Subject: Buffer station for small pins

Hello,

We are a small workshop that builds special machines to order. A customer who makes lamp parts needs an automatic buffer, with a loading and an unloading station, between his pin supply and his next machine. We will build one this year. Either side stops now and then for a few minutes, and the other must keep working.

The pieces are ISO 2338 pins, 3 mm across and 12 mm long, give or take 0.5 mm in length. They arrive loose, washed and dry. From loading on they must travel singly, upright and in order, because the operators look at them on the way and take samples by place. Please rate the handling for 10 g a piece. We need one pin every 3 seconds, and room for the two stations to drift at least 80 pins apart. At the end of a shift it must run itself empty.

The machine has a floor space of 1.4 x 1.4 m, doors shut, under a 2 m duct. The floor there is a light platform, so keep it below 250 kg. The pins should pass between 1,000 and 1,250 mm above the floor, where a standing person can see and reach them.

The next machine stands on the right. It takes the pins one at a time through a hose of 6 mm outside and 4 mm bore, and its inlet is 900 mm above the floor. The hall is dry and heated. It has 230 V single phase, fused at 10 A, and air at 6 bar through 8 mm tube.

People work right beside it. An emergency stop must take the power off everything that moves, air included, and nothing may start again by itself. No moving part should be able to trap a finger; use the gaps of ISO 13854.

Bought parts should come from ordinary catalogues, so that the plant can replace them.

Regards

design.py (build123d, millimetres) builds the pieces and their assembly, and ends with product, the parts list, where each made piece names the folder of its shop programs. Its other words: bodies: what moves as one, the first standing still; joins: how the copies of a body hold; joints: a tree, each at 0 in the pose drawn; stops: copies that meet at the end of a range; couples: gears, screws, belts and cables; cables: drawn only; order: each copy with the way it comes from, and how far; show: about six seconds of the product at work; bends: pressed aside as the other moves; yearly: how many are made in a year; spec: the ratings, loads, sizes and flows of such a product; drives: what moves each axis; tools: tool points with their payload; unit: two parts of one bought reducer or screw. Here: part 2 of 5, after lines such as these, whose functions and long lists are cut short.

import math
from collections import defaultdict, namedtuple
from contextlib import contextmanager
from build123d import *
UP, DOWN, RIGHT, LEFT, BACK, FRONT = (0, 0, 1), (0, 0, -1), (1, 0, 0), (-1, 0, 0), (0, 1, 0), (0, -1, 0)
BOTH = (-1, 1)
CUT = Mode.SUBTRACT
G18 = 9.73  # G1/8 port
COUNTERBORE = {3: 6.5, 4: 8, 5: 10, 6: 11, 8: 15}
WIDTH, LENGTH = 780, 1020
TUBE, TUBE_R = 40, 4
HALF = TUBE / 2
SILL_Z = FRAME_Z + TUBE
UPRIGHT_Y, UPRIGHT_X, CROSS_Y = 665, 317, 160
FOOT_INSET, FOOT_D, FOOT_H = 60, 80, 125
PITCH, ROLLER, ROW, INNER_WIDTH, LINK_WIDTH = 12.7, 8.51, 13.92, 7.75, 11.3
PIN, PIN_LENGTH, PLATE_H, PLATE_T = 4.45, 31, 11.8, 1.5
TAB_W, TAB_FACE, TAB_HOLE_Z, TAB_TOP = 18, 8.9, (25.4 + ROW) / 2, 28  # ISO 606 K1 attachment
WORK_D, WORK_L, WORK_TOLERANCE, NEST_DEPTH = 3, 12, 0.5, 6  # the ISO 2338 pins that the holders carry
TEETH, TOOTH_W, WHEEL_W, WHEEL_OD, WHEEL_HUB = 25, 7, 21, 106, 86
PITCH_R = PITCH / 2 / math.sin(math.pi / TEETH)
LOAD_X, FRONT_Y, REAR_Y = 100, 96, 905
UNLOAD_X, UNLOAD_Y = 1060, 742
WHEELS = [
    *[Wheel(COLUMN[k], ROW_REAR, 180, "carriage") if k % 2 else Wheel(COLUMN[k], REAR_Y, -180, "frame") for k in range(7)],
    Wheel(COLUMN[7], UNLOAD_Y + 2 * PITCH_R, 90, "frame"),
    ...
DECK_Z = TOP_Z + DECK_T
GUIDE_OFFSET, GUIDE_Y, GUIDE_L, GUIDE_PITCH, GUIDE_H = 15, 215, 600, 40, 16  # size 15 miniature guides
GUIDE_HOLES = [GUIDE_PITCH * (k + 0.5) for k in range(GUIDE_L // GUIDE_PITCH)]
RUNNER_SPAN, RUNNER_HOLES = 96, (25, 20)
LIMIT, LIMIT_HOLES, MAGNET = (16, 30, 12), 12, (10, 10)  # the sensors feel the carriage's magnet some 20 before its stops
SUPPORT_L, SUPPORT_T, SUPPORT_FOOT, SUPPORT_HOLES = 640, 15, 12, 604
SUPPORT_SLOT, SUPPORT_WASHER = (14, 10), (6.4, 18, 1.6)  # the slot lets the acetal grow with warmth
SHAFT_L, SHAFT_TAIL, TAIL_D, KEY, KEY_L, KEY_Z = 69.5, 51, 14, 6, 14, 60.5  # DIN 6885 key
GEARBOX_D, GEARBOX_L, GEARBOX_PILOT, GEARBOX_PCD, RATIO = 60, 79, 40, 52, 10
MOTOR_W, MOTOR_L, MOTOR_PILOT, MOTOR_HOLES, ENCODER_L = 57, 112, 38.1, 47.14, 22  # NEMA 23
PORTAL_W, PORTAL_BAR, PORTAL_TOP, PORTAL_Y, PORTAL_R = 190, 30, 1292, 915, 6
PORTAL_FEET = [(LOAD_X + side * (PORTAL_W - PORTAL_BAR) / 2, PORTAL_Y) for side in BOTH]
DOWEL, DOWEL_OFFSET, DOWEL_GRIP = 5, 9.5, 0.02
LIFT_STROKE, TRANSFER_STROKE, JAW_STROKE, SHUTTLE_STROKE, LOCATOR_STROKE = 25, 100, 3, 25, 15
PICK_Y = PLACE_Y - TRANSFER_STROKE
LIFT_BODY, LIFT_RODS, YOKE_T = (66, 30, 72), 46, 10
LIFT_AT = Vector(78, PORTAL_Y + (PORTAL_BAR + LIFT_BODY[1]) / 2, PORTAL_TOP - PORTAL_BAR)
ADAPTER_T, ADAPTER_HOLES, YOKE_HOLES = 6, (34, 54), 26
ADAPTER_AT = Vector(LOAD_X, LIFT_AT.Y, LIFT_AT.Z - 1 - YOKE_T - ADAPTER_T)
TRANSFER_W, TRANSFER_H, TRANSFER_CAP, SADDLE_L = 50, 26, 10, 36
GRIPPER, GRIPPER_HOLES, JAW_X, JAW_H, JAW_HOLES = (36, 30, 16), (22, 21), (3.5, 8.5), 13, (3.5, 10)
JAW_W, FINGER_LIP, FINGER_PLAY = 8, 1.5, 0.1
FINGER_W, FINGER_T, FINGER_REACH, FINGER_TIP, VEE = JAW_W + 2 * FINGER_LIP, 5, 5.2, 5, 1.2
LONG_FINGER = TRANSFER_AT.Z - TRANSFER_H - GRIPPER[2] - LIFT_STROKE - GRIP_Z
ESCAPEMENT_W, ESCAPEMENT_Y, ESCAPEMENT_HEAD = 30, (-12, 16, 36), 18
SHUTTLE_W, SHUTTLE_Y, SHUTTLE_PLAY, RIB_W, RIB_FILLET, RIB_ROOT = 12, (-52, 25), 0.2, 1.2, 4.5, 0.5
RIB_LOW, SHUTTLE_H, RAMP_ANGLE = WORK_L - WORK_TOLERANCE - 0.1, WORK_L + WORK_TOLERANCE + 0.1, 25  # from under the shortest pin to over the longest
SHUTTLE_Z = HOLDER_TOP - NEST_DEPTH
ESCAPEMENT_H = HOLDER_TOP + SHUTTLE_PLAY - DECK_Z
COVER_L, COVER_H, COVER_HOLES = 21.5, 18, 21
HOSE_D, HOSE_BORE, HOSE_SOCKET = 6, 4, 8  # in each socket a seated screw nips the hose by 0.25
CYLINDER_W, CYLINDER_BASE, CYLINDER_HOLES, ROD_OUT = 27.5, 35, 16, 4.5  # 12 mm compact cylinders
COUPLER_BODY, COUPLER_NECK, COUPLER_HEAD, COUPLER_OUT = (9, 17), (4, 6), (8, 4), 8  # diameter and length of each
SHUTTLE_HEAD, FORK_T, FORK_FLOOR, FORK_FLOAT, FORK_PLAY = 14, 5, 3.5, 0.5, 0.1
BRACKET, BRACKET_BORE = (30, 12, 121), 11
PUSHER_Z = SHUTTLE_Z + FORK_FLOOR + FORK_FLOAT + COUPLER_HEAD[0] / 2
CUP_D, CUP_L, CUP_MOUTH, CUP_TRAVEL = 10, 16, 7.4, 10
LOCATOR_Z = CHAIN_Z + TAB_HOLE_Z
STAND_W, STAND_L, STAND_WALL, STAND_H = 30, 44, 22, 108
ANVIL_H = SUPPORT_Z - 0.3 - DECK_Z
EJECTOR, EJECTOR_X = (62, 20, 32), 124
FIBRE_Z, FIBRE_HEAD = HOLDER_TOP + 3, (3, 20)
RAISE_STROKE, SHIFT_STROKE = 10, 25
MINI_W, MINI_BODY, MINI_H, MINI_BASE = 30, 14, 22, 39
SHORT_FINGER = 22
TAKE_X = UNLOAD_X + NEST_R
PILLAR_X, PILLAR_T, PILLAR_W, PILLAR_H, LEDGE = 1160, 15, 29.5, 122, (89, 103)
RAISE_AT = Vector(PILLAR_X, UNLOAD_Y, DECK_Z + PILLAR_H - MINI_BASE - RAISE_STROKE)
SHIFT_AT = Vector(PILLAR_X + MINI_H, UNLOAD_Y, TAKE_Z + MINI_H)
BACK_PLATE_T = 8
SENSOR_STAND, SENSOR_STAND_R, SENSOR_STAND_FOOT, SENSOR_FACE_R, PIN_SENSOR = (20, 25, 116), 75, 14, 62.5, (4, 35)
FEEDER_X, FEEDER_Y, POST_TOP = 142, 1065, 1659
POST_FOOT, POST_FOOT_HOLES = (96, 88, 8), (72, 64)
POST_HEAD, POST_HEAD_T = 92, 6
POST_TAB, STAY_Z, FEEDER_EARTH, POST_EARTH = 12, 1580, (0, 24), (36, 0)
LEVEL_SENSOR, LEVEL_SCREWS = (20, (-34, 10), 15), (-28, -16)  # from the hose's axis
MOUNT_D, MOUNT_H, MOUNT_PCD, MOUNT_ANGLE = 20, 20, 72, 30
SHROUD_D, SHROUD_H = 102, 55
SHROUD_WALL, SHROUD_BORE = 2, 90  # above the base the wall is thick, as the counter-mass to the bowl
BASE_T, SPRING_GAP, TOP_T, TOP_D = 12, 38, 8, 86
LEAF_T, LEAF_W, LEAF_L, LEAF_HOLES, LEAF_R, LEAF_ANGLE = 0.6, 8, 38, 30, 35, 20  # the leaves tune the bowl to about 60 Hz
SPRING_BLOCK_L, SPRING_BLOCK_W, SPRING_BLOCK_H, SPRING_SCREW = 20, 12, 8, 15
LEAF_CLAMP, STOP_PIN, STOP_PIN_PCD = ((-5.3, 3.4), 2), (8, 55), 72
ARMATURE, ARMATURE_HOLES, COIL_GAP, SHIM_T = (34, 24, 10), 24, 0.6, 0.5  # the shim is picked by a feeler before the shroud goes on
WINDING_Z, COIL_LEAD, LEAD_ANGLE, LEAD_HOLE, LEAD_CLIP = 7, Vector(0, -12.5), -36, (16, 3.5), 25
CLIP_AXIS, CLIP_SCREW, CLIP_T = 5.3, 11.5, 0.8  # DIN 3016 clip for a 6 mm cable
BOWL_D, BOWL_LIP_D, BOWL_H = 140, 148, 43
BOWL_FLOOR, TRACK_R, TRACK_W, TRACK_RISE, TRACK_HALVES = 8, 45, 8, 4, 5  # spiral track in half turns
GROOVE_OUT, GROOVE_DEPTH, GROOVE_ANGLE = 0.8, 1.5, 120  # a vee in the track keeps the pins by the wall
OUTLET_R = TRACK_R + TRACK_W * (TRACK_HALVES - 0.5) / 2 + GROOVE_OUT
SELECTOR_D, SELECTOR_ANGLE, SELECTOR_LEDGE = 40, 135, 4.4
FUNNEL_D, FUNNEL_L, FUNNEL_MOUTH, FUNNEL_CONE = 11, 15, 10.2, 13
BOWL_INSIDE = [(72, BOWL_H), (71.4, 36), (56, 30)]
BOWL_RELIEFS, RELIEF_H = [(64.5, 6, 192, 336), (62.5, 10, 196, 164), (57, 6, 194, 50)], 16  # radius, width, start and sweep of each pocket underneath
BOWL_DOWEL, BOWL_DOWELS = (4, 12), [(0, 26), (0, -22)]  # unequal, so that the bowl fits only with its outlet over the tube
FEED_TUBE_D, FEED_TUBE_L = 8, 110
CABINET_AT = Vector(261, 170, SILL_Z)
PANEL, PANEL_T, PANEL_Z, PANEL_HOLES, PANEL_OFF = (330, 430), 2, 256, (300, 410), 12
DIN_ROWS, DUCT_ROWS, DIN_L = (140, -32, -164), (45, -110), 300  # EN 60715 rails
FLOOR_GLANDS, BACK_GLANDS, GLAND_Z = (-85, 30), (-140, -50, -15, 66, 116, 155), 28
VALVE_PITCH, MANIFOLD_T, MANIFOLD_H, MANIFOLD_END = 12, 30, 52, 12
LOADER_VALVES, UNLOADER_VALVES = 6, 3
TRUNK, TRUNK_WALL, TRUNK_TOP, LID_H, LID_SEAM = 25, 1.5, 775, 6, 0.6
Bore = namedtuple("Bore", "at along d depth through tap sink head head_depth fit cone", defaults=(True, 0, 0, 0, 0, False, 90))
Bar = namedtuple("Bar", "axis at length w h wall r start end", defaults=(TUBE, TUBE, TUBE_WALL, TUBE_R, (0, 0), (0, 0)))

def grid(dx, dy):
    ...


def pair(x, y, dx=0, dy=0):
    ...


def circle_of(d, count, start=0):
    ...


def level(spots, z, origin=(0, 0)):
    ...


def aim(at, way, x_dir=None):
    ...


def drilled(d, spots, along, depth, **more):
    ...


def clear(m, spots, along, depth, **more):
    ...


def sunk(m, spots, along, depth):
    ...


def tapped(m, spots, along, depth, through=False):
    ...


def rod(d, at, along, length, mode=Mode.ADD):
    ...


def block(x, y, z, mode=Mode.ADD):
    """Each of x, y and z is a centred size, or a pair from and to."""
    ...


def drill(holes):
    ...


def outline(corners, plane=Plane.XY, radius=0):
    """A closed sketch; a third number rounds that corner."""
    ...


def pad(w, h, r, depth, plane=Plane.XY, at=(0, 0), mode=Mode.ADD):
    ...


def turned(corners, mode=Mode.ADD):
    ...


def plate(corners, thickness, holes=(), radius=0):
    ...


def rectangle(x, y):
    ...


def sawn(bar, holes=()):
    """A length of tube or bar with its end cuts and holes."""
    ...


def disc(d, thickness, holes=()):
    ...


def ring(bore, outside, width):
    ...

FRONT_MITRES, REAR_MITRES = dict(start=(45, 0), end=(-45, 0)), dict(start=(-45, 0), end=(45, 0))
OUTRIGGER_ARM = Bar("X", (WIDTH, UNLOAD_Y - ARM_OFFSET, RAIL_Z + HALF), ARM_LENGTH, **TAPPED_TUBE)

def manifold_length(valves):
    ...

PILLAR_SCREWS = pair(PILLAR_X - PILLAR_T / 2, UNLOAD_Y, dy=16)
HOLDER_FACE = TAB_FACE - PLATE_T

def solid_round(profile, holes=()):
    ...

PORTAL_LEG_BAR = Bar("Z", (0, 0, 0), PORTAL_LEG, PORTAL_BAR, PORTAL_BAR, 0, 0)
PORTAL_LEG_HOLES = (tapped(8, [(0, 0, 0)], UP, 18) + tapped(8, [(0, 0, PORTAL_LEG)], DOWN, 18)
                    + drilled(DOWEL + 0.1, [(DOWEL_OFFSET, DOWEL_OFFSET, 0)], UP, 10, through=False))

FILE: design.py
SENSOR_Z, SENSOR_Y, COUNTER_D = 1200, REAR_Y + PITCH / 4 - PORTAL_Y, 6.5
SENSOR_LEG_HOLES = (PORTAL_LEG_HOLES + drilled(FIBRE_HEAD[0] + 0.1, [(PORTAL_BAR / 2, SENSOR_Y, FIBRE_Z - DECK_Z)], LEFT, PORTAL_BAR)
                    + drilled(COUNTER_D + 0.1, [(PORTAL_BAR / 2, SENSOR_Y, LOCATOR_Z - DECK_Z)], LEFT, PORTAL_BAR)
                    + tapped(4, [(0, PORTAL_BAR / 2, LOCATOR_Z - DECK_Z)], FRONT, 20, True) + tapped(4, [(0, PORTAL_BAR / 2, FIBRE_Z - DECK_Z)], FRONT, 21, True)
                    + tapped(4, [(PORTAL_BAR / 2, 5, SENSOR_Z - DECK_Z + dz) for dz in (0, 12)], LEFT, 10))
LIFT_SCREWS = pair(LIFT_AT.X, LIFT_AT.Z + PORTAL_BAR / 2, 25)
EJECTOR_SCREWS = pair(EJECTOR_X + 3, PORTAL_Y, 30)
PORTAL_BEAM_HOLES = (clear(8, level(PORTAL_FEET, PORTAL_BAR, (LOAD_X, PORTAL_Y)), DOWN, PORTAL_BAR, head=COUNTERBORE[8], head_depth=9)
                     + tapped(5, [(x - LOAD_X, PORTAL_BAR / 2, PORTAL_BAR / 2) for x, _ in LIFT_SCREWS], FRONT, 13)
                     + tapped(4, level(EJECTOR_SCREWS, PORTAL_BAR, (LOAD_X, PORTAL_Y)), DOWN, 10))
YOKE_SCREWS = pair(LIFT_AT.X - LOAD_X, 0, YOKE_HOLES)
ADAPTER_PLATE_HOLES = clear(4, level(grid(*ADAPTER_HOLES), 0), UP, ADAPTER_T) + sunk(5, level(YOKE_SCREWS, 0), UP, ADAPTER_T)


def make_portal_leg():
    return sawn(PORTAL_LEG_BAR, PORTAL_LEG_HOLES)


def make_sensor_leg():
    return sawn(PORTAL_LEG_BAR, SENSOR_LEG_HOLES)


def make_portal_beam():
    end = PORTAL_W / 2
    with BuildPart() as part:
        extrude(outline([(-end, 0), (end, 0), (end, PORTAL_BAR, PORTAL_R), (-end, PORTAL_BAR, PORTAL_R)], Plane.XZ), amount=PORTAL_BAR / 2, both=True)
        drill(PORTAL_BEAM_HOLES)
    return part.part


def make_adapter_plate():
    return plate(rectangle((-50, TRANSFER_W / 2), 70), ADAPTER_T, ADAPTER_PLATE_HOLES, 4)


FINGER_HOLES = clear(3, [(0, 0, -z) for z in JAW_HOLES], RIGHT, FINGER_T)
CHANNEL_W, CHANNEL_R = JAW_W + FINGER_PLAY, 2


def finger(length):
    """A channel hugs the jaw and keeps the finger square; the tip reaches inward and has a vee for the pin."""
    tip = FINGER_TIP - length
    with BuildPart() as part:
        extrude(outline([(-FINGER_LIP, -0.5), (-FINGER_LIP, tip, 3), (-FINGER_REACH, tip), (-FINGER_REACH, -length), (FINGER_T, -length, 4), (FINGER_T, -0.5)], Plane.XZ),
                amount=FINGER_W / 2, both=True)
        pad(CHANNEL_W, 2 * (JAW_H + CHANNEL_R), CHANNEL_R, -FINGER_REACH, Plane.YZ, mode=CUT)
        extrude(outline([(-FINGER_REACH, -VEE), (VEE - FINGER_REACH, 0), (-FINGER_REACH, VEE)]), amount=length, dir=DOWN, mode=CUT)
        drill(FINGER_HOLES)
    return part.part


def make_long_finger():
    return finger(LONG_FINGER)


def make_short_finger():
    return finger(SHORT_FINGER)


def foot_threads(y):
    return tapped(6, level(pair(0, y, 16), 0), UP, 13)


SUCTION_Z = ESCAPEMENT_H - 16
ESCAPEMENT_BODY_HOLES = (foot_threads(2) + tapped(4, level(pair(0, 0, COVER_HOLES), ESCAPEMENT_H), DOWN, 9)
                         + drilled(2, [(0, 0, SHUTTLE_Z - DECK_Z)], DOWN, 9, through=False) + tapped(5, [(-ESCAPEMENT_W / 2, 0, SUCTION_Z)], RIGHT, 14))
POCKET_D = WORK_D + 0.6
SHUTTLE_HOLES = drilled(POCKET_D, [(0, 0, SHUTTLE_H)], DOWN, SHUTTLE_H)
RAMP_FOOT = 0.2 - POCKET_D / 2
RAMP_TOP = RAMP_FOOT - (SHUTTLE_H - RIB_LOW) / math.tan(math.radians(RAMP_ANGLE))
FORK_Y, FORK_SLOT = (SHUTTLE_Y[0] + FORK_T, SHUTTLE_Y[0] + FORK_T + COUPLER_HEAD[1] + FORK_PLAY), COUPLER_NECK[0] + 2 * FORK_FLOAT
COUPLER_L = COUPLER_BODY[1] + COUPLER_NECK[1] + COUPLER_HEAD[1]
ROD_COUPLER_HOLES = tapped(5, [(0, 0, 0)], UP, 8) + drilled(2.5, [(COUPLER_BODY[0] / 2, 0, 14)], LEFT, COUPLER_BODY[0])  # thread, and a hole for a tommy bar
FEED_COVER_HOLES = (clear(4, level(pair(0, 0, COVER_HOLES), COVER_H), DOWN, COVER_H)
                    + drilled(WORK_D + 0.3, [(0, 0, COVER_H)], DOWN, COVER_H, head=HOSE_D + 0.1, head_depth=HOSE_SOCKET, sink=HOSE_BORE + 0.4, cone=60)
                    + tapped(3, [(0, -COVER_L / 2, COVER_H - HOSE_SOCKET / 2)], BACK, 8.5, True))
BRACKET_BAR = Bar("Z", (0, 0, 0), BRACKET[2], BRACKET[0], BRACKET[1], 0, 0)
CYLINDER_BRACKET_HOLES = (foot_threads(0) + drilled(BRACKET_BORE, [(0, -BRACKET[1] / 2, PUSHER_Z - DECK_Z)], BACK, BRACKET[1])
                          + clear(4, [(x, -BRACKET[1] / 2, PUSHER_Z - DECK_Z + z) for x, z in grid(CYLINDER_HOLES, CYLINDER_HOLES)], BACK, BRACKET[1]))
LOCATOR_STAND_HOLES = (foot_threads(-30) + drilled(CUP_D + 0.1, [(0, 0, LOCATOR_Z - DECK_Z)], FRONT, STAND_WALL, fit=True)
                       + clear(4, [(x, 0, LOCATOR_Z - DECK_Z + z) for x, z in grid(CYLINDER_HOLES, CYLINDER_HOLES)], FRONT, STAND_WALL))
CUP_PROFILE = [(CUP_D / 2, 0), (CUP_D / 2, CUP_L - 0.5), (CUP_D / 2 - 0.5, CUP_L)]
LOCATOR_CUP_HOLES = drilled(5, [(0, 0, CUP_L)], DOWN, CUP_L, tap=5, sink=CUP_MOUTH)


def make_escapement_body():
    """Guides the shuttle. The pins fall by their weight; suction only seats each one once it is in the pocket."""
    front, back, nose = ESCAPEMENT_Y
    chin = ESCAPEMENT_H - ESCAPEMENT_HEAD
    with BuildPart() as part:
        extrude(outline([(front, 0), (back, 0), (back, chin, 7), (nose, chin), (nose, ESCAPEMENT_H), (front, ESCAPEMENT_H)], Plane.YZ), amount=ESCAPEMENT_W / 2, both=True)
        block(SHUTTLE_W, (front, nose), (SHUTTLE_Z - DECK_Z, ESCAPEMENT_H), CUT)
        drill(ESCAPEMENT_BODY_HOLES)
    return part.part


def make_shuttle():
    """The rib's ramp lifts the next pin clear; the rib holds it back, and is thin enough for the fingers to close beside it."""
    with BuildPart() as part:
        block(SHUTTLE_W - SHUTTLE_PLAY, SHUTTLE_Y, (0, SHUTTLE_H))
        for side in BOTH:
            block((side * RIB_W / 2, side * SHUTTLE_W), (SHUTTLE_Y[0] + SHUTTLE_HEAD, SHUTTLE_Y[1]), (NEST_DEPTH, SHUTTLE_H), CUT)
        fillet([e for e in part.edges().filter_by(Axis.Z) if abs(e.center().X) < RIB_W and e.center().Y < 0], RIB_FILLET)
        ledge = part.edges().filter_by(Plane.XY).filter_by_position(Axis.Z, NEST_DEPTH - 0.1, NEST_DEPTH + 0.1)
        fillet([e for e in ledge if abs(e.center().X) < SHUTTLE_W / 2 - SHUTTLE_PLAY and e.center().Y < 0], RIB_ROOT)
        extrude(outline([(RAMP_TOP, SHUTTLE_H), (RAMP_FOOT, RIB_LOW), (SHUTTLE_Y[1], RIB_LOW), (SHUTTLE_Y[1], SHUTTLE_H)], Plane.YZ), amount=RIB_W, both=True, mode=CUT)
        block(SHUTTLE_W, FORK_Y, (FORK_FLOOR, SHUTTLE_H), CUT)
        block(FORK_SLOT, (SHUTTLE_Y[0], FORK_Y[1]), (FORK_FLOOR, SHUTTLE_H), CUT)
        drill(SHUTTLE_HOLES)
    return part.part


def make_rod_coupler():
    """Its head floats in the shuttle's fork, so that the rod takes no side load."""
    with BuildPart() as part:
        rod(COUPLER_BODY[0], (0, 0, 0), UP, COUPLER_BODY[1])
        rod(COUPLER_NECK[0], (0, 0, COUPLER_BODY[1]), UP, COUPLER_NECK[1])
        rod(COUPLER_HEAD[0], (0, 0, COUPLER_L), DOWN, COUPLER_HEAD[1])
        drill(ROD_COUPLER_HOLES)
    return part.part


TUNNEL = (4, SHUTTLE_H - NEST_DEPTH)  # its roof clears the longest pin by 0.3


def make_feed_cover():
    with BuildPart() as part:
        pad(ESCAPEMENT_W, COVER_L, 2, COVER_H)
        block(TUNNEL[0], COVER_L, (0, TUNNEL[1]), CUT)
        drill(FEED_COVER_HOLES)
    return part.part


def make_cylinder_bracket():
    return sawn(BRACKET_BAR, CYLINDER_BRACKET_HOLES)


def make_locator_stand():
    """Its step lies just under the chain, and catches it if a pin jams; its wall guides the cup and carries the cylinder."""
    with BuildPart() as part:
        extrude(outline([(-STAND_L, 0), (0, 0), (0, STAND_H), (-STAND_WALL, STAND_H), (-STAND_WALL, ANVIL_H, 7), (-STAND_L, ANVIL_H)], Plane.YZ), amount=STAND_W / 2, both=True)
        drill(LOCATOR_STAND_HOLES)
    return part.part


def make_locator_cup():
    """Its cone centres the holder by the dome of the holder's screw."""
    return solid_round(CUP_PROFILE, LOCATOR_CUP_HOLES)


# ---- Unloading station

DROP_X = TAKE_X + SHIFT_STROKE - PILLAR_X
MINI_FEET = (8, MINI_BASE + RAISE_STROKE - 8)
RAISE_TABLE_HOLES = [(MINI_BASE / 2 + RAISE_STROKE + x, y) for x, y in grid(24, 22)]
BACK_PLATE_Z = RAISE_AT.Z + RAISE_STROKE
RAISE_SCREW_Z = [RAISE_AT.Z - DECK_Z + z for z in MINI_FEET]
UNLOADER_PILLAR_HOLES = (tapped(6, level(PILLAR_SCREWS, 0, (PILLAR_X, UNLOAD_Y)), UP, 13)
                         + drilled(HOSE_BORE - 0.2, [(DROP_X, 0, LEDGE[1])], DOWN, LEDGE[1] - LEDGE[0], sink=10)
                         + drilled(HOSE_D + 0.1, [(DROP_X, 0, LEDGE[0])], UP, HOSE_SOCKET, through=False)
                         + clear(4, [(0, 0, RAISE_SCREW_Z[0])], LEFT, PILLAR_T)
                         + sunk(4, [(-PILLAR_T, 0, RAISE_SCREW_Z[1])], RIGHT, PILLAR_T)  # this head lies flush, since the fingers pass it
                         + tapped(3, [(DROP_X, PILLAR_W / 2, LEDGE[0] + HOSE_SOCKET / 2)], FRONT, 12.5, True))
BACK_PLATE_SCREWS = [(y, z - RAISE_STROKE) for z, y in RAISE_TABLE_HOLES] + pair(0, SHIFT_AT.Z - MINI_BODY / 2 - BACK_PLATE_Z, 18)
BACK_PLATE_HOLES = clear(4, level(BACK_PLATE_SCREWS, BACK_PLATE_T), DOWN, BACK_PLATE_T)
SENSOR_STAND_BAR = Bar("Z", (0, 0, 0), SENSOR_STAND[2], *SENSOR_STAND[:2], 0, 0)
STAND_SENSORS = [("Holder sensor", COUNTER_D, LOCATOR_Z - DECK_Z), ("Pin sensor", PIN_SENSOR[0], FIBRE_Z - DECK_Z)]
SENSOR_STAND_HOLES = (tapped(6, level(pair(0, 0, dy=SENSOR_STAND_FOOT), 0), UP, 13)
                      + [Bore((SENSOR_STAND[0] / 2, 0, z), LEFT, d + 0.1, SENSOR_STAND[0]) for _, d, z in STAND_SENSORS]
                      + tapped(4, [(0, -SENSOR_STAND[1] / 2, z) for *_, z in STAND_SENSORS], BACK, SENSOR_STAND[1] / 2 - 1, True))


def make_unloader_pillar():
    """Carries the raising slide; the funnel in its ledge takes the pins to the outlet hose."""
    nose = DROP_X - 8
    with BuildPart() as part:
        extrude(outline([(-PILLAR_T, 0), (0, 0), (0, PILLAR_H), (-PILLAR_T, PILLAR_H), (-PILLAR_T, LEDGE[1], 4.5), (nose, LEDGE[1]), (nose, LEDGE[0]),
                         (-PILLAR_T, LEDGE[0], 4.5)], Plane.XZ), amount=PILLAR_W / 2, both=True)
        drill(UNLOADER_PILLAR_HOLES)
    return part.part


def make_back_plate():
    return plate(rectangle(MINI_W + 6, (0, SHIFT_AT.Z - BACK_PLATE_Z)), BACK_PLATE_T, BACK_PLATE_HOLES, 3)


def make_sensor_stand():
    """Its lower sensor gives the unloading wheel its place; the upper one finds a pin that was left behind."""
    return sawn(SENSOR_STAND_BAR, SENSOR_STAND_HOLES)


# ---- Feeder

FEEDER_POST = Bar("Z", (FEEDER_X, FEEDER_Y, DECK_Z + POST_FOOT[2]), POST_TOP - POST_HEAD_T - DECK_Z - POST_FOOT[2])
MOUNTS = circle_of(MOUNT_PCD, 3, MOUNT_ANGLE)
STOP_PINS = circle_of(STOP_PIN_PCD, 3, 10)  # they spare the leaves when a hand twists or knocks the bowl
POST_HEAD_HOLES = (clear(6, level(circle_of(MOUNT_PCD, 3), POST_HEAD_T), DOWN, POST_HEAD_T)
                   + drilled(FEED_TUBE_D + 0.1, [(0, OUTLET_R, POST_HEAD_T)], DOWN, POST_HEAD_T) + tapped(3, [(0, OUTLET_R + POST_TAB, POST_HEAD_T / 2)], FRONT, 10, True))
POST_FOOT_THREADS = tapped(6, level([POST_EARTH], POST_FOOT[2]), DOWN, POST_FOOT[2], True)
TUBE_STAY_HOLES = clear(4, [(0, OUTLET_R + y, 0) for y in LEVEL_SCREWS], UP, POST_HEAD_T)
SPRING_BAR = Bar("X", (0, 0, 0), SPRING_BLOCK_L, SPRING_BLOCK_W, SPRING_BLOCK_H, 0, 0, start=(0, LEAF_ANGLE))
LEAF_FRAMES = [Rot(0, 0, 120 * k) * Pos(0, LEAF_R, BASE_T + SPRING_GAP / 2) for k in range(3)]
LEAF_UP, LEAF_NORMAL = Vector(UP).rotate(Axis.Y, LEAF_ANGLE), Vector(RIGHT).rotate(Axis.Y, LEAF_ANGLE)
SPRING_DROP = (SPRING_GAP - SPRING_BLOCK_H) / 2
SPRING_BLOCK_AT = Vector((LEAF_T / 2 - SPRING_DROP * LEAF_UP.X) / LEAF_UP.Z, 0, -SPRING_DROP)
LEAF_SEAT = LEAF_NORMAL * (LEAF_T / 2) - LEAF_UP * (LEAF_HOLES / 2)
SPRING_BLOCK_HOLES = tapped(3, [LEAF_SEAT - SPRING_BLOCK_AT], tuple(LEAF_NORMAL), 6) + tapped(4, [(SPRING_SCREW, 0, -SPRING_BLOCK_H / 2)], UP, SPRING_BLOCK_H, True)
BLOCK_SCREWS = {side: [tuple((frame * Pos(side * (SPRING_BLOCK_AT.X + SPRING_SCREW), 0)).position) for frame in LEAF_FRAMES] for side in BOTH}
BASE_D = SHROUD_D - 2 * SHROUD_WALL - 0.2
SHROUD_SCREW_WAYS = [Vector(RIGHT).rotate(Axis.Z, 60 + 120 * k) for k in range(3)]
COIL_SCREWS, ARMATURE_SCREWS = pair(0, 0, 26), pair(0, 0, ARMATURE_HOLES)
LEAD_FRAME = Location(COIL_LEAD, (0, 0, LEAD_ANGLE))  # the coil's lead leaves under the base along its x
FEEDER_BASE_HOLES = (tapped(6, level(MOUNTS + [FEEDER_EARTH], 0), UP, BASE_T, True) + sunk(4, level(BLOCK_SCREWS[1] + COIL_SCREWS, 0), UP, BASE_T)
                     + drilled(LEAD_HOLE[0], [(LEAD_FRAME * Pos(LEAD_HOLE[1], 0)).position], UP, BASE_T, sink=LEAD_HOLE[0] + 3)
                     + tapped(5, [(LEAD_FRAME * Pos(LEAD_CLIP, CLIP_SCREW)).position], UP, BASE_T, True)
                     + drilled(STOP_PIN[0] - DOWEL_GRIP, level(STOP_PINS, 0), UP, BASE_T, fit=True)
                     + [hole for way in SHROUD_SCREW_WAYS for hole in tapped(3, [way * (BASE_D / 2) + (0, 0, BASE_T / 2)], tuple(-way), 6)])
FEEDER_TOP_HOLES = (sunk(4, level(BLOCK_SCREWS[-1] + ARMATURE_SCREWS, TOP_T), DOWN, TOP_T) + clear(8, [(0, 0, TOP_T)], DOWN, TOP_T)
                    + drilled(STOP_PIN[0] + 1, level(STOP_PINS, TOP_T), DOWN, TOP_T) + drilled(BOWL_DOWEL[0] - DOWEL_GRIP, level(BOWL_DOWELS, TOP_T), DOWN, TOP_T, fit=True))
SHROUD_INSIDE = [(SHROUD_D / 2 - SHROUD_WALL, 0), (SHROUD_D / 2 - SHROUD_WALL, BASE_T - 1), (SHROUD_BORE / 2, BASE_T - 1), (SHROUD_BORE / 2, SHROUD_H)]
FEEDER_SHROUD_HOLES = [hole for way in SHROUD_SCREW_WAYS for hole in clear(3, [way * (SHROUD_D / 2) + (0, 0, BASE_T / 2 - 1)], tuple(-way), SHROUD_WALL + 0.5)]
BOWL_PROFILE = [(BOWL_D / 2, 0), (BOWL_LIP_D / 2, BOWL_H - 0.5), (BOWL_LIP_D / 2 - 0.5, BOWL_H)]
TRACK = [(TRACK_W / 4 * (1 if k % 2 else -1), TRACK_R + k * TRACK_W / 2, BOWL_FLOOR + k * TRACK_RISE) for k in range(TRACK_HALVES)]  # centre, radius, starting height
TRACK_END = BOWL_FLOOR + TRACK_HALVES * TRACK_RISE
BOWL_ANGLE = -90  # turns the outlet to the back
FUNNEL_AT = Vector(-OUTLET_R, 0, TRACK_END - GROOVE_DEPTH - 0.5 - FUNNEL_L)
BOWL_HOLES = (clear(8, [(0, 0, 0)], UP, BOWL_FLOOR) + drilled(HOSE_BORE + 0.2, [(-OUTLET_R, 0, 0)], UP, FUNNEL_AT.Z)
              + drilled(BOWL_DOWEL[0] + 0.1, [Vector(at).rotate(Axis.Z, -MOUNT_ANGLE - BOWL_ANGLE) for at in BOWL_DOWELS], UP, 5, through=False))
SELECTOR_AT = Vector(TRACK[-1][1] + (TRACK_W - SELECTOR_D) / 2 - SELECTOR_LEDGE, 0).rotate(Axis.Z, SELECTOR_ANGLE) + (TRACK[-1][0], 0, TRACK[-2][2] - 0.2)
FEED_TUBE_HOLES = drilled(HOSE_BORE, [(0, 0, FEED_TUBE_L)], DOWN, 3, sink=FEED_TUBE_D - 0.6)


def make_feeder_post():
    return sawn(FEEDER_POST)


def make_post_foot():
    return plate(rectangle(*POST_FOOT[:2]), POST_FOOT[2], clear(8, level(grid(*POST_FOOT_HOLES) + [(0, 0)], 0), UP, POST_FOOT[2]) + POST_FOOT_THREADS, 6)


def make_post_head():
    half, end = POST_HEAD / 2, OUTLET_R + POST_TAB
    return plate([(-half, -half), (half, -half), (half, half), (POST_TAB, half), (POST_TAB, end), (-POST_TAB, end), (-POST_TAB, half), (-half, half)], POST_HEAD_T, POST_HEAD_HOLES, 5)


def make_tube_stay():
    return plate(rectangle(2 * POST_TAB, (HALF, OUTLET_R + POST_TAB)), POST_HEAD_T, drilled(HOSE_D + 2, [(0, OUTLET_R, 0)], UP, POST_HEAD_T) + TUBE_STAY_HOLES, 2)


def make_feeder_base():
    return disc(BASE_D, BASE_T, FEEDER_BASE_HOLES)


def make_feeder_top():
    return disc(TOP_D, TOP_T, FEEDER_TOP_HOLES)


def make_gap_shim():
    return plate(rectangle(*ARMATURE[:2]), SHIM_T, clear(4, level(ARMATURE_SCREWS, 0), UP, SHIM_T) + clear(8, [(0, 0, 0)], UP, SHIM_T), 2)


def make_spring_block():
    return sawn(SPRING_BAR, SPRING_BLOCK_HOLES)


def make_leaf_spring():
    return plate(rectangle(LEAF_L, LEAF_W), LEAF_T, clear(3, level(pair(0, 0, LEAF_HOLES), 0), UP, LEAF_T), 1)


def make_leaf_clamp():
    """Its heel stands on the base or the top, which keeps its edge square to the leaf."""
    return plate(rectangle(LEAF_CLAMP[0], SPRING_BLOCK_W), LEAF_CLAMP[1], clear(3, [(0, 0, 0)], UP, LEAF_CLAMP[1]), 1)


def make_feeder_shroud():
    with BuildPart() as part:
        turned(SHROUD_INSIDE + [(SHROUD_D / 2, SHROUD_H), (SHROUD_D / 2, 0)])
        drill(FEEDER_SHROUD_HOLES)
    return part.part


def track_vee(radius):
    middle, half = radius + GROOVE_OUT, GROOVE_DEPTH * math.tan(math.radians(GROOVE_ANGLE / 2))
    return [(middle - half, 0), (middle, -GROOVE_DEPTH), (middle + half, 0)]


def make_bowl():
    """The track climbs in half turns; a narrow ledge passes only the file of pins in its vee, which tip end first into the funnel."""
    with BuildPart() as part:
        turned([(0, 0), *BOWL_PROFILE, *BOWL_INSIDE, (0, BOWL_INSIDE[-1][1])])
        for k, (centre, radius, z) in enumerate(TRACK):
            turn, edge, wall = Location((centre, 0, z), (0, 0, 180 * k)), radius - TRACK_W / 2 - 2, radius + TRACK_W / 2
            section = outline([(edge, 0), *track_vee(radius) * bool(k), (wall, 0), (wall, BOWL_H), (edge, BOWL_H)], Plane(turn * Plane.XZ.location))
            climb = Edge.make_helix(2 * TRACK_RISE, TRACK_RISE, radius).moved(turn)
            sweep(section, climb, is_frenet=True, mode=CUT)
        lead_in = Plane((TRACK[0][0], 0, TRACK[1][2]), RIGHT, FRONT)  # a level vee, into which the first half turn climbs
        revolve(outline(track_vee(TRACK_R), lead_in), Axis(lead_in.origin, UP), 180, mode=CUT)
        for k, (centre, radius, _) in enumerate(TRACK[:2]):
            with BuildSketch(Plane.XY.offset(BOWL_FLOOR)):
                with BuildLine():
                    edge = CenterArc((centre, 0), radius - TRACK_W / 2, 180 * k, 180)
                    Line(edge @ 1, edge @ 0)
                make_face()
            extrude(amount=BOWL_H, dir=UP, mode=CUT)
        with BuildSketch(Plane.XY.offset(BOWL_FLOOR)):  # foot of the track
            SlotCenterPoint((TRACK_R / 2, 0), (TRACK[0][0] + TRACK_R - 0.01, 0), TRACK_W)
        extrude(amount=BOWL_H, mode=CUT)
        rod(SELECTOR_D, SELECTOR_AT, UP, BOWL_H, CUT)
        rod(FUNNEL_D, FUNNEL_AT, UP, BOWL_H, CUT)
        for radius, width, start, sweep_angle in BOWL_RELIEFS:  # they keep the bowl lighter than its base
            with BuildSketch():
                SlotArc(Edge.make_circle(radius, start_angle=start, end_angle=start + sweep_angle), width)
            extrude(amount=RELIEF_H, dir=UP, mode=CUT)
        drill(BOWL_HOLES)
    return part.part


FUNNEL_R = FUNNEL_D / 2 - 0.025
FUNNEL_INSIDE = [(FUNNEL_MOUTH / 2, FUNNEL_L), (HOSE_BORE / 2, FUNNEL_L - FUNNEL_CONE), (HOSE_BORE / 2, 0)]


def make_outlet_funnel():
    """A steep throat, walled all round and deeper than a pin is long."""
    with BuildPart() as part:
        turned([(FUNNEL_R, 0), (FUNNEL_R, FUNNEL_L), *FUNNEL_INSIDE])
    return part.part


def make_feed_tube():
    with BuildPart() as part:
        add(ring(HOSE_BORE, FEED_TUBE_D, FEED_TUBE_L))
        drill(FEED_TUBE_HOLES)
    return part.part


# ---- Cabinet panel and trunking

PANEL_SCREWS = [(x, z) for z in DIN_ROWS + DUCT_ROWS for x in (-DIN_L / 2 + 8, DIN_L / 2 - 8)]
TRUNK_SECTION = dict(w=TRUNK, h=TRUNK, wall=TRUNK_WALL, r=2)  # base and lid as one section
TRUNK_X, TRUNK_Y, TRUNK_Z = TUBE + TRUNK / 2, CROSS_Y + HALF + TRUNK / 2, SILL_Z - TRUNK / 2
RISER_Y = UPRIGHT_Y + HALF - TRUNK / 2
RISER_TRUNKING = Bar("Z", (TRUNK_X, RISER_Y, TRUNK_Z), TRUNK_TOP - TRUNK_Z, start=(0, -45), **TRUNK_SECTION)
LEFT_TRUNKING = Bar("Y", (TRUNK_X, TRUNK_Y, TRUNK_Z), RISER_Y - TRUNK_Y, start=(0, 45), end=(-45, 0), **TRUNK_SECTION)
CROSS_TRUNKING = Bar("X", (TRUNK_X, TRUNK_Y, TRUNK_Z), WIDTH - 2 * TRUNK_X, **FRONT_MITRES, **TRUNK_SECTION)
RIGHT_TRUNKING = Bar("Y", (WIDTH - TRUNK_X, TRUNK_Y, TRUNK_Z), RISER_Y - TRUNK_Y, start=(0, -45), **TRUNK_SECTION)
LEG_TRUNKING = Bar("Z", (WIDTH - TUBE - 17.5, 18, SILL_Z + 22), 590, 35, TRUNK, TRUNK_WALL, 2)
TRUNK_EXITS = [CABINET_AT.X + x - 20 for x in BACK_GLANDS[:3]]
CROSS_TRUNKING_HOLES = drilled(20, [(x - TRUNK_X, TRUNK / 2, 0) for x in TRUNK_EXITS], FRONT, TRUNK_WALL)

def make_mounting_panel():
    return plate(rectangle(*PANEL), PANEL_T, clear(4, level(PANEL_SCREWS, 0), UP, PANEL_T) + clear(6, level(grid(*PANEL_HOLES), 0), UP, PANEL_T), 5)


def make_riser_trunking():
    return sawn(RISER_TRUNKING)


def make_left_trunking():
    return sawn(LEFT_TRUNKING)


def make_cross_trunking():
    return sawn(CROSS_TRUNKING, CROSS_TRUNKING_HOLES)


def make_right_trunking():
    return sawn(RIGHT_TRUNKING)


def leg_trunking_section():
    """Outside, with the seam of the lid on both flanks, and inside."""
    x, y, seam = LEG_TRUNKING.w / 2, LEG_TRUNKING.h / 2, LID_H - LEG_TRUNKING.h / 2
    flank = [(x - 1, -y), (x, 1 - y), (x, seam), (x - LID_SEAM, seam), (x - LID_SEAM, seam + LID_SEAM), (x, seam + LID_SEAM), (x, y)]
    return flank + [(-x, y) for x, y in flank[::-1]], rectangle(LEG_TRUNKING.w - 2 * TRUNK_WALL, LEG_TRUNKING.h - 2 * TRUNK_WALL)


def make_leg_trunking():
    with BuildPart() as part:
        for corners, mode in zip(leg_trunking_section(), (Mode.ADD, CUT)):
            extrude(outline(corners), amount=LEG_TRUNKING.length, dir=UP, mode=mode)
    return part.part


# ---- Standard parts

CAP_HEADS = {3: (5.5, 2.5), 4: (7, 3), 5: (8.5, 4), 6: (10, 5), 8: (13, 6)}  # ISO 4762: head, key
LOW_KEYS = {3: 2, 4: 2.5, 5: 3, 6: 4, 8: 5}  # ISO 7380 and ISO 10642
SCREW_STANDARDS = {"Cap screw": "ISO4762", "Button screw": "ISO7380", "Countersunk screw": "ISO10642"}


def hexagon(flats, z, height, mode=Mode.ADD):
    with BuildSketch(Plane.XY.offset(z), mode=Mode.PRIVATE) as sketch:
        RegularPolygon(flats / 2, 6, major_radius=False)
    extrude(sketch.sketch, amount=height, mode=mode)


def make_cap_screw(m, length):
    head, key = CAP_HEADS[m]
    with BuildPart() as part:
        rod(m, (0, 0, 0), DOWN, length)
        rod(head, (0, 0, 0), UP, m)
        hexagon(key, 0.45 * m, m, CUT)
    return part.part


def make_button_screw(m, length):
    with BuildPart() as part:
        turned([(0, -length), (m / 2, -length), (m / 2, 0), (0.95 * m, 0), (0.86 * m, 0.24 * m), (0.4 * m, 0.55 * m), (0, 0.55 * m)])
        hexagon(LOW_KEYS[m], 0.22 * m, m, CUT)
    return part.part


def make_countersunk_screw(m, length):
    with BuildPart() as part:
        turned([(0, -length), (m / 2, -length), (m / 2, -0.62 * m), (1.12 * m, 0), (0, 0)])
        hexagon(LOW_KEYS[m], -0.44 * m, m, CUT)
    return part.part


def make_jack_screw():
    with BuildPart() as part:
        rod(6, (0, 0, 0), DOWN, 110)
        hexagon(10, 0, 4)
    return part.part


def make_set_screw():
    with BuildPart() as part:
        rod(4, (0, 0, 0), DOWN, 16)
        hexagon(2, -2.5, 2.5, CUT)
    return part.part


def make_nut(m, flats, height):
    with BuildPart() as part:
        hexagon(flats, 0, height)
        rod(m, (0, 0, 0), UP, height, CUT)
    return part.part


SEAL_T, BOWL_WASHER_T, EARTH_NUT_H = 1, 0.8, 5


def make_sealing_washer():
    return ring(8.7, 14, SEAL_T)


def make_bowl_lock_washer():
    return ring(8.4, 15, BOWL_WASHER_T)


def make_support_sleeve():
    return ring(6.3, 9.9, SUPPORT_FOOT)


def make_support_washer():
    return ring(*SUPPORT_WASHER)


def make_magnet():
    return disc(*MAGNET)


def make_bowl_dowel():
    return disc(*BOWL_DOWEL)


def make_dowel():
    return disc(DOWEL, 20)


def make_stop_pin():
    return disc(*STOP_PIN)


def make_inner_ring(size):
    return ring(size[0], size[1], size[3])


def make_outer_ring(size):
    return ring(size[1] + 0.1, size[2], size[3])


def make_circlip(groove, bore):
    with BuildPart() as part:
        add(ring(bore, groove[0], groove[1] - 0.1))
        block((0, groove[0]), 6, 2 * groove[1], CUT)
    return part.part


def make_key():
    with BuildPart() as part:
        with BuildSketch(Plane.YZ):
            SlotOverall(KEY_L, KEY, rotation=90)
        extrude(amount=KEY)
    return part.part


# ---- Bought units of the frame and the chain


def make_levelling_foot():
    rim = FOOT_D / 2
    with BuildPart() as part:
        turned([(0, 0), (rim, 0), (rim, 9, 6), (rim - 14, 22, 20), (13, 27), (6, 27), (6, FOOT_H), (0, FOOT_H)])
        hexagon(14, 27, 10)
    return part.part


def make_tube_plug():
    wall, corner = OUTRIGGER_ARM.wall, OUTRIGGER_ARM.r
    with BuildPart() as part:
        pad(TUBE, TUBE, corner, 4)
        pad(TUBE - 2 * wall, TUBE - 2 * wall, corner - wall, -14)  # its gripping ribs as one block
    return part.part


def chain_way():
    """The place of every link, and the angle of a tooth gap of every wheel."""
    pins, gaps, heading, s = [], [], 90, 0.75
    for wheel, following in zip(WHEELS, WHEELS[1:] + WHEELS[:1]):
        centre, hand, arc = Vector(wheel.x, wheel.y), math.copysign(1, wheel.wrap), abs(wheel.wrap) * TEETH / 360
        angles = [heading + hand * ((s + k) * 360 / TEETH - 90) for k in range(math.ceil(arc - s))]
        pins += [centre + Vector(PITCH_R, 0).rotate(Axis.Z, a) for a in angles]
        gaps.append(angles[0])
        s, heading = s + len(angles) - arc, heading + wheel.wrap
        start, way = centre + Vector(PITCH_R, 0).rotate(Axis.Z, heading - hand * 90), Vector(1, 0).rotate(Axis.Z, heading)
        run = (Vector(following.x, following.y) - start).dot(way) / PITCH
        pins += [start + way * (s + k) * PITCH for k in range(math.ceil(run - s))]
        s += math.ceil(run - s) - run
    return [aim((p + q) / 2, UP, q - p) for p, q in zip(pins, pins[1:] + pins[:1])], gaps


LINKS, GAP_ANGLES = chain_way()


def make_chain():
    outer_z = ROW / 2 + LINK_WIDTH / 2 + 0.05
    with BuildPart() as inner:
        with BuildSketch(Plane.XY.offset(-LINK_WIDTH / 2), Plane.XY.offset(INNER_WIDTH / 2)):
            SlotCenterToCenter(PITCH, PLATE_H)
        extrude(amount=(LINK_WIDTH - INNER_WIDTH) / 2)
        with GridLocations(PITCH, 0, 2, 1):
            Cylinder(ROLLER / 2, INNER_WIDTH)
            Cylinder(PIN / 2 + 0.05, LINK_WIDTH, mode=CUT)
    with BuildPart() as outer:
        with BuildSketch(*[Plane.XY.offset(z) for z in (-outer_z - PLATE_T, -PLATE_T / 2, outer_z)]):
            SlotCenterToCenter(PITCH, PLATE_H)
        extrude(amount=PLATE_T)
        with GridLocations(PITCH, 0, 2, 1):
            Cylinder(PIN / 2, PIN_LENGTH)
        block(PITCH, (0, TAB_FACE), (outer_z, outer_z + PLATE_T))
        block(TAB_W, (HOLDER_FACE, TAB_FACE), (outer_z, TAB_TOP))
        rod(4.3, (0, TAB_FACE, TAB_HOLE_Z), FRONT, PLATE_T, CUT)
    rows = [inner.part.solid().moved(link * Pos(0, 0, side * ROW / 2)) for link in LINKS[::2] for side in BOTH]
    return Part(Compound(rows + [outer.part.solid().moved(link) for link in LINKS[1::2]]).wrapped)


def guide_section(play):
    half = [(7.5 + play, 0), (7.5 + play, 5.5), (6 + play, 7), (7.5 + play, 8.5), (7.5 + play, 10 + play)]
    return outline(half + [(-x, z) for x, z in half[::-1]], Plane.XZ)


def make_guide_rail():
    with BuildPart() as part:
        extrude(guide_section(0), amount=GUIDE_L, dir=BACK)
        drill(drilled(3.5, [(0, y, 10) for y in GUIDE_HOLES], DOWN, 10, head=6, head_depth=4.5))
    return part.part


RUNNER_THREADS = tapped(3, level(grid(*RUNNER_HOLES), GUIDE_H), DOWN, 4.5)


def make_guide_runner():
    with BuildPart() as part:
        block(32, 28, (4, GUIDE_H))
        block(31, 42, (4, GUIDE_H - 0.5))
        extrude(guide_section(0.04), amount=30, both=True, mode=CUT)
        drill(RUNNER_THREADS)
    return part.part


def make_limit_sensor():
    return plate(rectangle(*LIMIT[:2]), LIMIT[2], clear(3, level(pair(0, 0, dy=LIMIT_HOLES), 0), UP, LIMIT[2]), 2)


# ---- Bought units of the drives, each with its mounting face at z = 0

MOTOR_SOCKET = (10, 42)
GEARBOX_THREADS = tapped(5, level(circle_of(GEARBOX_PCD, 4, 45), 0), DOWN, 10) + tapped(4, level(grid(MOTOR_HOLES, MOTOR_HOLES), -GEARBOX_L), UP, 10)


def make_safety_coupling():
    """Hubs, clutch and elastomer spider as one body"""
    with BuildPart() as part:
        turned([(TAIL_D / 2, 0), (17, 0), (17, 12), (20, 12), (20, 21), (18, 21), (18, 24), (20, 24), (20, 32), (17, 32), (17, 44), (TAIL_D / 2, 44)])
        for z in (0, 33):  # slit clamp hubs
            block((0, 20), 1.5, (z, z + 11), CUT)
    return part.part


def make_gearbox_case():
    with BuildPart() as part:
        rod(GEARBOX_D, (0, 0, 0), DOWN, GEARBOX_L - 24)
        rod(GEARBOX_PILOT, (0, 0, 0), UP, 3)
        pad(GEARBOX_D + 1, GEARBOX_D + 1, 5, 24, Plane.XY.offset(-GEARBOX_L))
        turned([(0, 3), (8.55, 3), (8.55, -18), (23, -18), (23, -50), (12.05, -50), (12.05, 2 - GEARBOX_L), (MOTOR_PILOT / 2 + 0.02, 2 - GEARBOX_L), (MOTOR_PILOT / 2 + 0.02, -GEARBOX_L), (0, -GEARBOX_L)], CUT)
        drill(GEARBOX_THREADS)
    return part.part


def make_gearbox_carrier():
    with BuildPart() as part:
        turned([(0, 30), (TAIL_D / 2, 30), (TAIL_D / 2, 5), (8.5, 5), (8.5, -18.05), (22, -18.05), (22, -32), (0, -32)])
        for x, y in circle_of(25, 3):  # planets without their teeth
            rod(18.6, (x, y, -32), DOWN, 17.9)
    return part.part


def make_gearbox_sun():
    with BuildPart() as part:
        turned([(0, -32.5), (2.5, -32.5), (2.5, -50.05), (12, -50.05), (12, -75), (4, -75), (4, -57), (0, -57)])
        block((0, 12), 1.5, (-75, -57), CUT)  # slit clamp hub
    return part.part


def make_motor_stator():
    with BuildPart() as part:
        pad(MOTOR_W, MOTOR_W, 4, -MOTOR_L)
        rod(MOTOR_PILOT, (0, 0, 0), UP, 1.6)
        for x, y in grid(MOTOR_W, MOTOR_W):
            pad(19, 19, 4, -MOTOR_L, Plane.XY.offset(-5), (x, y), CUT)
        turned([(0, 2), (4.03, 2), (4.03, -12), (17.3, -12), (17.3, 12 - MOTOR_L), (4.03, 12 - MOTOR_L), (4.03, -MOTOR_L), (0, -MOTOR_L)], CUT)
        drill(clear(4, level(grid(MOTOR_HOLES, MOTOR_HOLES), 0), DOWN, 5))
    return part.part


def make_motor_rotor():
    return solid_round([(4, -MOTOR_L - 10), (4, 12.05 - MOTOR_L), (17, 12.05 - MOTOR_L), (17, -12.05), (4, -12.05), (4, 21)])


def make_motor_encoder():
    with BuildPart() as part:
        rod(54, (0, 0, 0), DOWN, ENCODER_L)
        rod(9, (0, 0, 0), DOWN, 12, CUT)
        for side in BOTH:  # keyed M12 sockets for windings and encoder
            rod(13, (side * MOTOR_SOCKET[0], -MOTOR_SOCKET[1], -ENCODER_L / 2), BACK, 22)
    return part.part



SWITCH = (4, 3, 18)  # reed switch for a 4 mm groove
CYLINDER_GROOVES, MINI_GROOVES, PISTON_HOME = (-4, 4), (3.5, 10.5), 16  # a groove for each end's switch; the piston's magnet from the rear end


def ports(spots, along):
    return tapped(5, spots, along, 4.5)


LIFT_PORTS = ports(level(pair(0, 0, 22), LIFT_BODY[2]), DOWN)
YOKE_THREADS = tapped(5, level(pair(0, 0, YOKE_HOLES), -1 - YOKE_T), UP, YOKE_T, True)
TRANSFER_ENDS = (-SADDLE_L / 2 - TRANSFER_CAP, TRANSFER_STROKE + SADDLE_L / 2 + TRANSFER_CAP)
TRANSFER_PORTS = ports([(19, TRANSFER_ENDS[0] + 5, 0)], DOWN) + ports([(-15, TRANSFER_ENDS[1], -7)], FRONT)
TRANSFER_THREADS = tapped(4, level(grid(*ADAPTER_HOLES), 0, (0, PICK_Y - ADAPTER_AT.Y)), DOWN, 8)
SADDLE_THREADS = tapped(3, level(grid(*GRIPPER_HOLES), -TRANSFER_H), UP, 11.5, True)
GRIPPER_PORTS = ports([(GRIPPER[0] / 2, side * 4.5, -5) for side in BOTH], LEFT)
JAW_THREADS = tapped(3, [(JAW_X[1], 0, -GRIPPER[2] - z) for z in JAW_HOLES], LEFT, JAW_X[1] - JAW_X[0], True)
EJECTOR_PORTS = ports([(-EJECTOR[0] / 2, 0, z) for z in (11, 25)], RIGHT)
EJECTOR_EXHAUST = tapped(G18, [(EJECTOR[0] / 2, 0, 18)], LEFT, 6.5)


def make_lift_body():
    width, depth, height = LIFT_BODY
    with BuildPart() as part:
        pad(width, depth, 3, height)
        for side in BOTH:
            rod(10.06, (side * LIFT_RODS / 2, 0, 0), UP, height, CUT)
            for x in (-22, 0, 22):
                block((x - 2, x + 2), (side * depth / 2, side * (depth / 2 - 3)), (0, height), CUT)
        rod(8.1, (0, 0, 0), UP, 52, CUT)
        drill(LIFT_PORTS + clear(5, [(x - LIFT_AT.X, depth / 2, z - LIFT_AT.Z) for x, z in LIFT_SCREWS], FRONT, depth))
    return part.part


def make_lift_yoke():
    with BuildPart() as part:
        pad(LIFT_BODY[0] - 2, LIFT_BODY[1] - 2, 3, -YOKE_T, Plane.XY.offset(-1))
        for side in BOTH:
            rod(10, (side * LIFT_RODS / 2, 0, -1), UP, LIFT_BODY[2])
        rod(8, (0, 0, -1), UP, 52.9)
        drill(YOKE_THREADS)
    return part.part


def make_transfer_body():
    front, rear = TRANSFER_ENDS
    with BuildPart() as part:
        block(TRANSFER_W - 1, TRANSFER_ENDS, (-14, 0))
        block(8, TRANSFER_ENDS, (-17, -14))
        block(14, TRANSFER_ENDS, (-20, -17))
        for side in BOTH:
            block((side * (TRANSFER_W / 2 - 3.5), side * TRANSFER_W), TRANSFER_ENDS, (-9, -5), CUT)
        for y in (front + TRANSFER_CAP, rear):
            pad(TRANSFER_W, 24, 3, TRANSFER_CAP, Plane.XZ.offset(-y), (0, -12))
        for x in (-16, 0, 16):  # shock absorber and cap screws
            rod(7, (x, front, -15), FRONT, 3 if x else 8)
        rod(8, (TRANSFER_W / 2, front + 5, -7), RIGHT, 12)  # exhaust throttle
        rod(6, (TRANSFER_W / 2, front + 5, -7), RIGHT, 24)
        drill(TRANSFER_PORTS + TRANSFER_THREADS)
    return part.part


def make_transfer_saddle():
    with BuildPart() as part:
        block(44, SADDLE_L - 0.1, (-TRANSFER_H, -14.5))
        block(8.1, SADDLE_L, (-17, -14), CUT)
        block(14.06, SADDLE_L, (-20.03, -16.97), CUT)
        drill(SADDLE_THREADS)
    return part.part


def make_gripper_body():
    width, depth, height = GRIPPER
    with BuildPart() as part:
        pad(width, depth, 2, -height)
        block(width, JAW_W + 0.1, (-height, 3 - height), CUT)
        block(width, 12.06, (2.97 - height, 6.03 - height), CUT)
        drill(GRIPPER_PORTS + clear(3, level(grid(*GRIPPER_HOLES), -height), UP, height, head=6, head_depth=2))
    return part.part


def make_gripper_jaw():
    height = GRIPPER[2]
    with BuildPart() as part:
        block((JAW_X[0], 16), 12, (3 - height, 6 - height))
        block(JAW_X, JAW_W, (-height - JAW_H, 3 - height))
        drill(JAW_THREADS)
    return part.part


def cylinder_ports(stroke):
    return ports([(0, -CYLINDER_W / 2, z) for z in (-6, 6 - CYLINDER_BASE - stroke)], BACK)


def cylinder_threads(stroke):
    spots = grid(CYLINDER_HOLES, CYLINDER_HOLES)
    return tapped(4, level(spots, 0), DOWN, 10) + tapped(4, level(spots, -CYLINDER_BASE - stroke), UP, 10) + cylinder_ports(stroke)


def make_cylinder_body(stroke):
    length = CYLINDER_BASE + stroke
    with BuildPart() as part:
        pad(CYLINDER_W, CYLINDER_W, 3, -length)
        for x in CYLINDER_GROOVES:
            block((x - SWITCH[0] / 2, x + SWITCH[0] / 2), (CYLINDER_W / 2 - SWITCH[1], CYLINDER_W), (-length, 0), CUT)
        rod(6.06, (0, 0, 0), DOWN, length - 11.9, CUT)
        drill(cylinder_threads(stroke))
    return part.part


def make_cylinder_rod(stroke):
    return solid_round([(3, 12 - CYLINDER_BASE - stroke), (3, ROD_OUT), (2.5, ROD_OUT), (2.5, ROD_OUT + 10)])


def mini_ports(stroke):
    return ports([(x, MINI_W / 2, 7) for x in (18, MINI_BASE + stroke - 10)], FRONT)


RAISE_THREADS = tapped(4, [(x, 0, 0) for x in MINI_FEET], UP, 7) + mini_ports(RAISE_STROKE)
SHIFT_THREADS = tapped(4, [(0, side * 9, MINI_BODY / 2) for side in BOTH], RIGHT, 8) + mini_ports(SHIFT_STROKE)
RAISE_TABLE_THREADS = tapped(4, level(RAISE_TABLE_HOLES, MINI_H), DOWN, 7.8, True)
SHIFT_TABLE_THREADS = tapped(3, level(grid(*GRIPPER_HOLES[::-1]), MINI_H, (TAKE_X - SHIFT_AT.X, 0)), DOWN, 7.8, True)


def make_mini_slide_body(stroke, threads):
    length = MINI_BASE + stroke
    with BuildPart() as part:
        block((0, length), MINI_W, (0, MINI_BODY))
        block((0, length), 7, (MINI_BODY, 17))
        block((0, length), 11, (17, 19.5))
        for z in MINI_GROOVES:
            block((0, length), (-MINI_W, SWITCH[1] - MINI_W / 2), (z - SWITCH[0] / 2, z + SWITCH[0] / 2), CUT)
        for side in BOTH:
            rod(4.1, (length, side * 4.5, 7), LEFT, length - 12, CUT)
        drill(threads)
    return part.part


def make_mini_slide_table(stroke, threads):
    end = MINI_BASE + 2 * stroke + 0.1
    with BuildPart() as part:
        block((stroke, end), MINI_W, (MINI_BODY + 0.2, MINI_H))
        block((stroke, end), 7.1, (MINI_BODY, 17), CUT)
        block((stroke, end), 11.06, (16.97, 19.53), CUT)
        block((end, end + 5), MINI_W, (1, MINI_H))
        for side in BOTH:
            rod(4, (end, side * 4.5, 7), LEFT, stroke + 25)
        drill(threads)
    return part.part


def make_reed_switch():
    return plate(rectangle(SWITCH[0], SWITCH[2]), SWITCH[1])


def make_vacuum_ejector():
    fixing = clear(4, level(EJECTOR_SCREWS, EJECTOR[2], (EJECTOR_X, PORTAL_Y)), DOWN, EJECTOR[2], head=8, head_depth=4)
    spare = drilled(3.4, [(side * 22, -EJECTOR[1] / 2, EJECTOR[2] / 2 - side * 11.5) for side in BOTH], BACK, 4, through=False)
    return plate(rectangle(*EJECTOR[:2]), EJECTOR[2], EJECTOR_PORTS + EJECTOR_EXHAUST + fixing + spare, 1)


FITTING_H, SUPPLY_FITTING_H, SILENCER_H = 14, 20, 40
ELBOW_TIP, SUPPLY_ELBOW_TIP, REDUCER_L = Vector(18.5, 0, 12), Vector(23, 0, 12), 18


def make_fitting():
    return solid_round([(2.5, -3), (2.5, 0), (4, 0), (4, 11), (3, 11), (3, 12.5), (4, 12.5), (4, FITTING_H)], drilled(2.5, [(0, 0, FITTING_H)], DOWN, FITTING_H + 3, head=4.1, head_depth=11))


def make_elbow():
    knee = (0, 0, ELBOW_TIP.Z)
    with BuildPart() as part:
        turned([(0, -4), (2.5, -4), (2.5, 4), (5.25, 4), (5.25, ELBOW_TIP.Z + 5.25, 2), (0, ELBOW_TIP.Z + 5.25)])
        hexagon(8, 0, 4)
        rod(10, knee, RIGHT, ELBOW_TIP.X)
        rod(2.4, knee, DOWN, ELBOW_TIP.Z + 4, CUT)
        drill(drilled(2.5, [ELBOW_TIP], LEFT, ELBOW_TIP.X + 1.5, head=4.1, head_depth=15))
    return part.part


def make_reducer():
    """The feed tube ends at z = 0, and the hose comes from below."""
    with BuildPart() as part:
        turned([(FEED_TUBE_D / 2, 16), (7, 16), (7, 0), (6, -2), (6, -REDUCER_L), (HOSE_D / 2, -REDUCER_L), (HOSE_D / 2, -2), (HOSE_BORE / 2, -2), (HOSE_BORE / 2, 0), (FEED_TUBE_D / 2, 0)])
    return part.part


def make_supply_fitting():
    with BuildPart() as part:
        turned([(0, -5), (G18 / 2, -5), (G18 / 2, 0), (6.5, 0), (6.5, SUPPLY_FITTING_H), (0, SUPPLY_FITTING_H)])
        hexagon(14, 0, 6)
        drill(drilled(6, [(0, 0, SUPPLY_FITTING_H)], DOWN, SUPPLY_FITTING_H + 5, head=8.1, head_depth=16))
    return part.part


def make_supply_elbow():
    knee = (0, 0, SUPPLY_ELBOW_TIP.Z)
    with BuildPart() as part:
        turned([(0, -5), (G18 / 2, -5), (G18 / 2, 4), (7.5, 4), (7.5, SUPPLY_ELBOW_TIP.Z + 7.5, 3), (0, SUPPLY_ELBOW_TIP.Z + 7.5)])
        hexagon(13, 0, 4)
        rod(14, knee, RIGHT, SUPPLY_ELBOW_TIP.X)
        rod(5.8, knee, DOWN, SUPPLY_ELBOW_TIP.Z + 5, CUT)
        drill(drilled(6, [SUPPLY_ELBOW_TIP], LEFT, SUPPLY_ELBOW_TIP.X + 3.5, head=8.1, head_depth=16))
    return part.part


def make_port_plug():
    with BuildPart() as part:
        turned([(0, -5), (G18 / 2, -5), (G18 / 2, 0), (7.5, 0), (7.5, 3, 1), (0, 3)])
        hexagon(5, -1, 4, CUT)
    return part.part


def make_pilot_silencer():
    with BuildPart() as part:
        turned([(0, -4), (2.5, -4), (2.5, 0), (3.8, 0), (3.8, 12, 1.5), (0, 12)])
        hexagon(8, 0, 4)
    return part.part


def make_silencer():
    with BuildPart() as part:
        turned([(0, -5), (G18 / 2, -5), (G18 / 2, 0), (8.5, 0), (8.5, SILENCER_H), (0, SILENCER_H)])
        with Locations(*[(0, 0, z) for z in (9, 21, 33)]):
            with PolarLocations(8.5, 8):
                Box(2, 2, 9, mode=CUT)
    return part.part


def make_silencer_cap():
    return solid_round([(9, 0), (9, 7, 2)])


def stations(valves):
    return [(k - (valves - 1) / 2) * VALVE_PITCH for k in range(valves)]


def manifold_ports(valves):
    """Two for each valve, but one for the ejector's, which is the last of the loader's."""
    return ports([(x, y, 24) for y in stations(valves) for x in (-10, -21)], DOWN)[:2 * LOADER_VALVES - 1]


def manifold_ends(valves):
    """Two exhausts in front and the supply behind."""
    end = manifold_length(valves) / 2
    return tapped(G18, [(-14, -end, 13), (-14, -end, -16)], BACK, 6.5) + tapped(G18, [(-14, end, -16)], FRONT, 6.5)


def pilot_exhaust(valves):
    return ports([(-25, -manifold_length(valves) / 2, -6.5)], BACK)
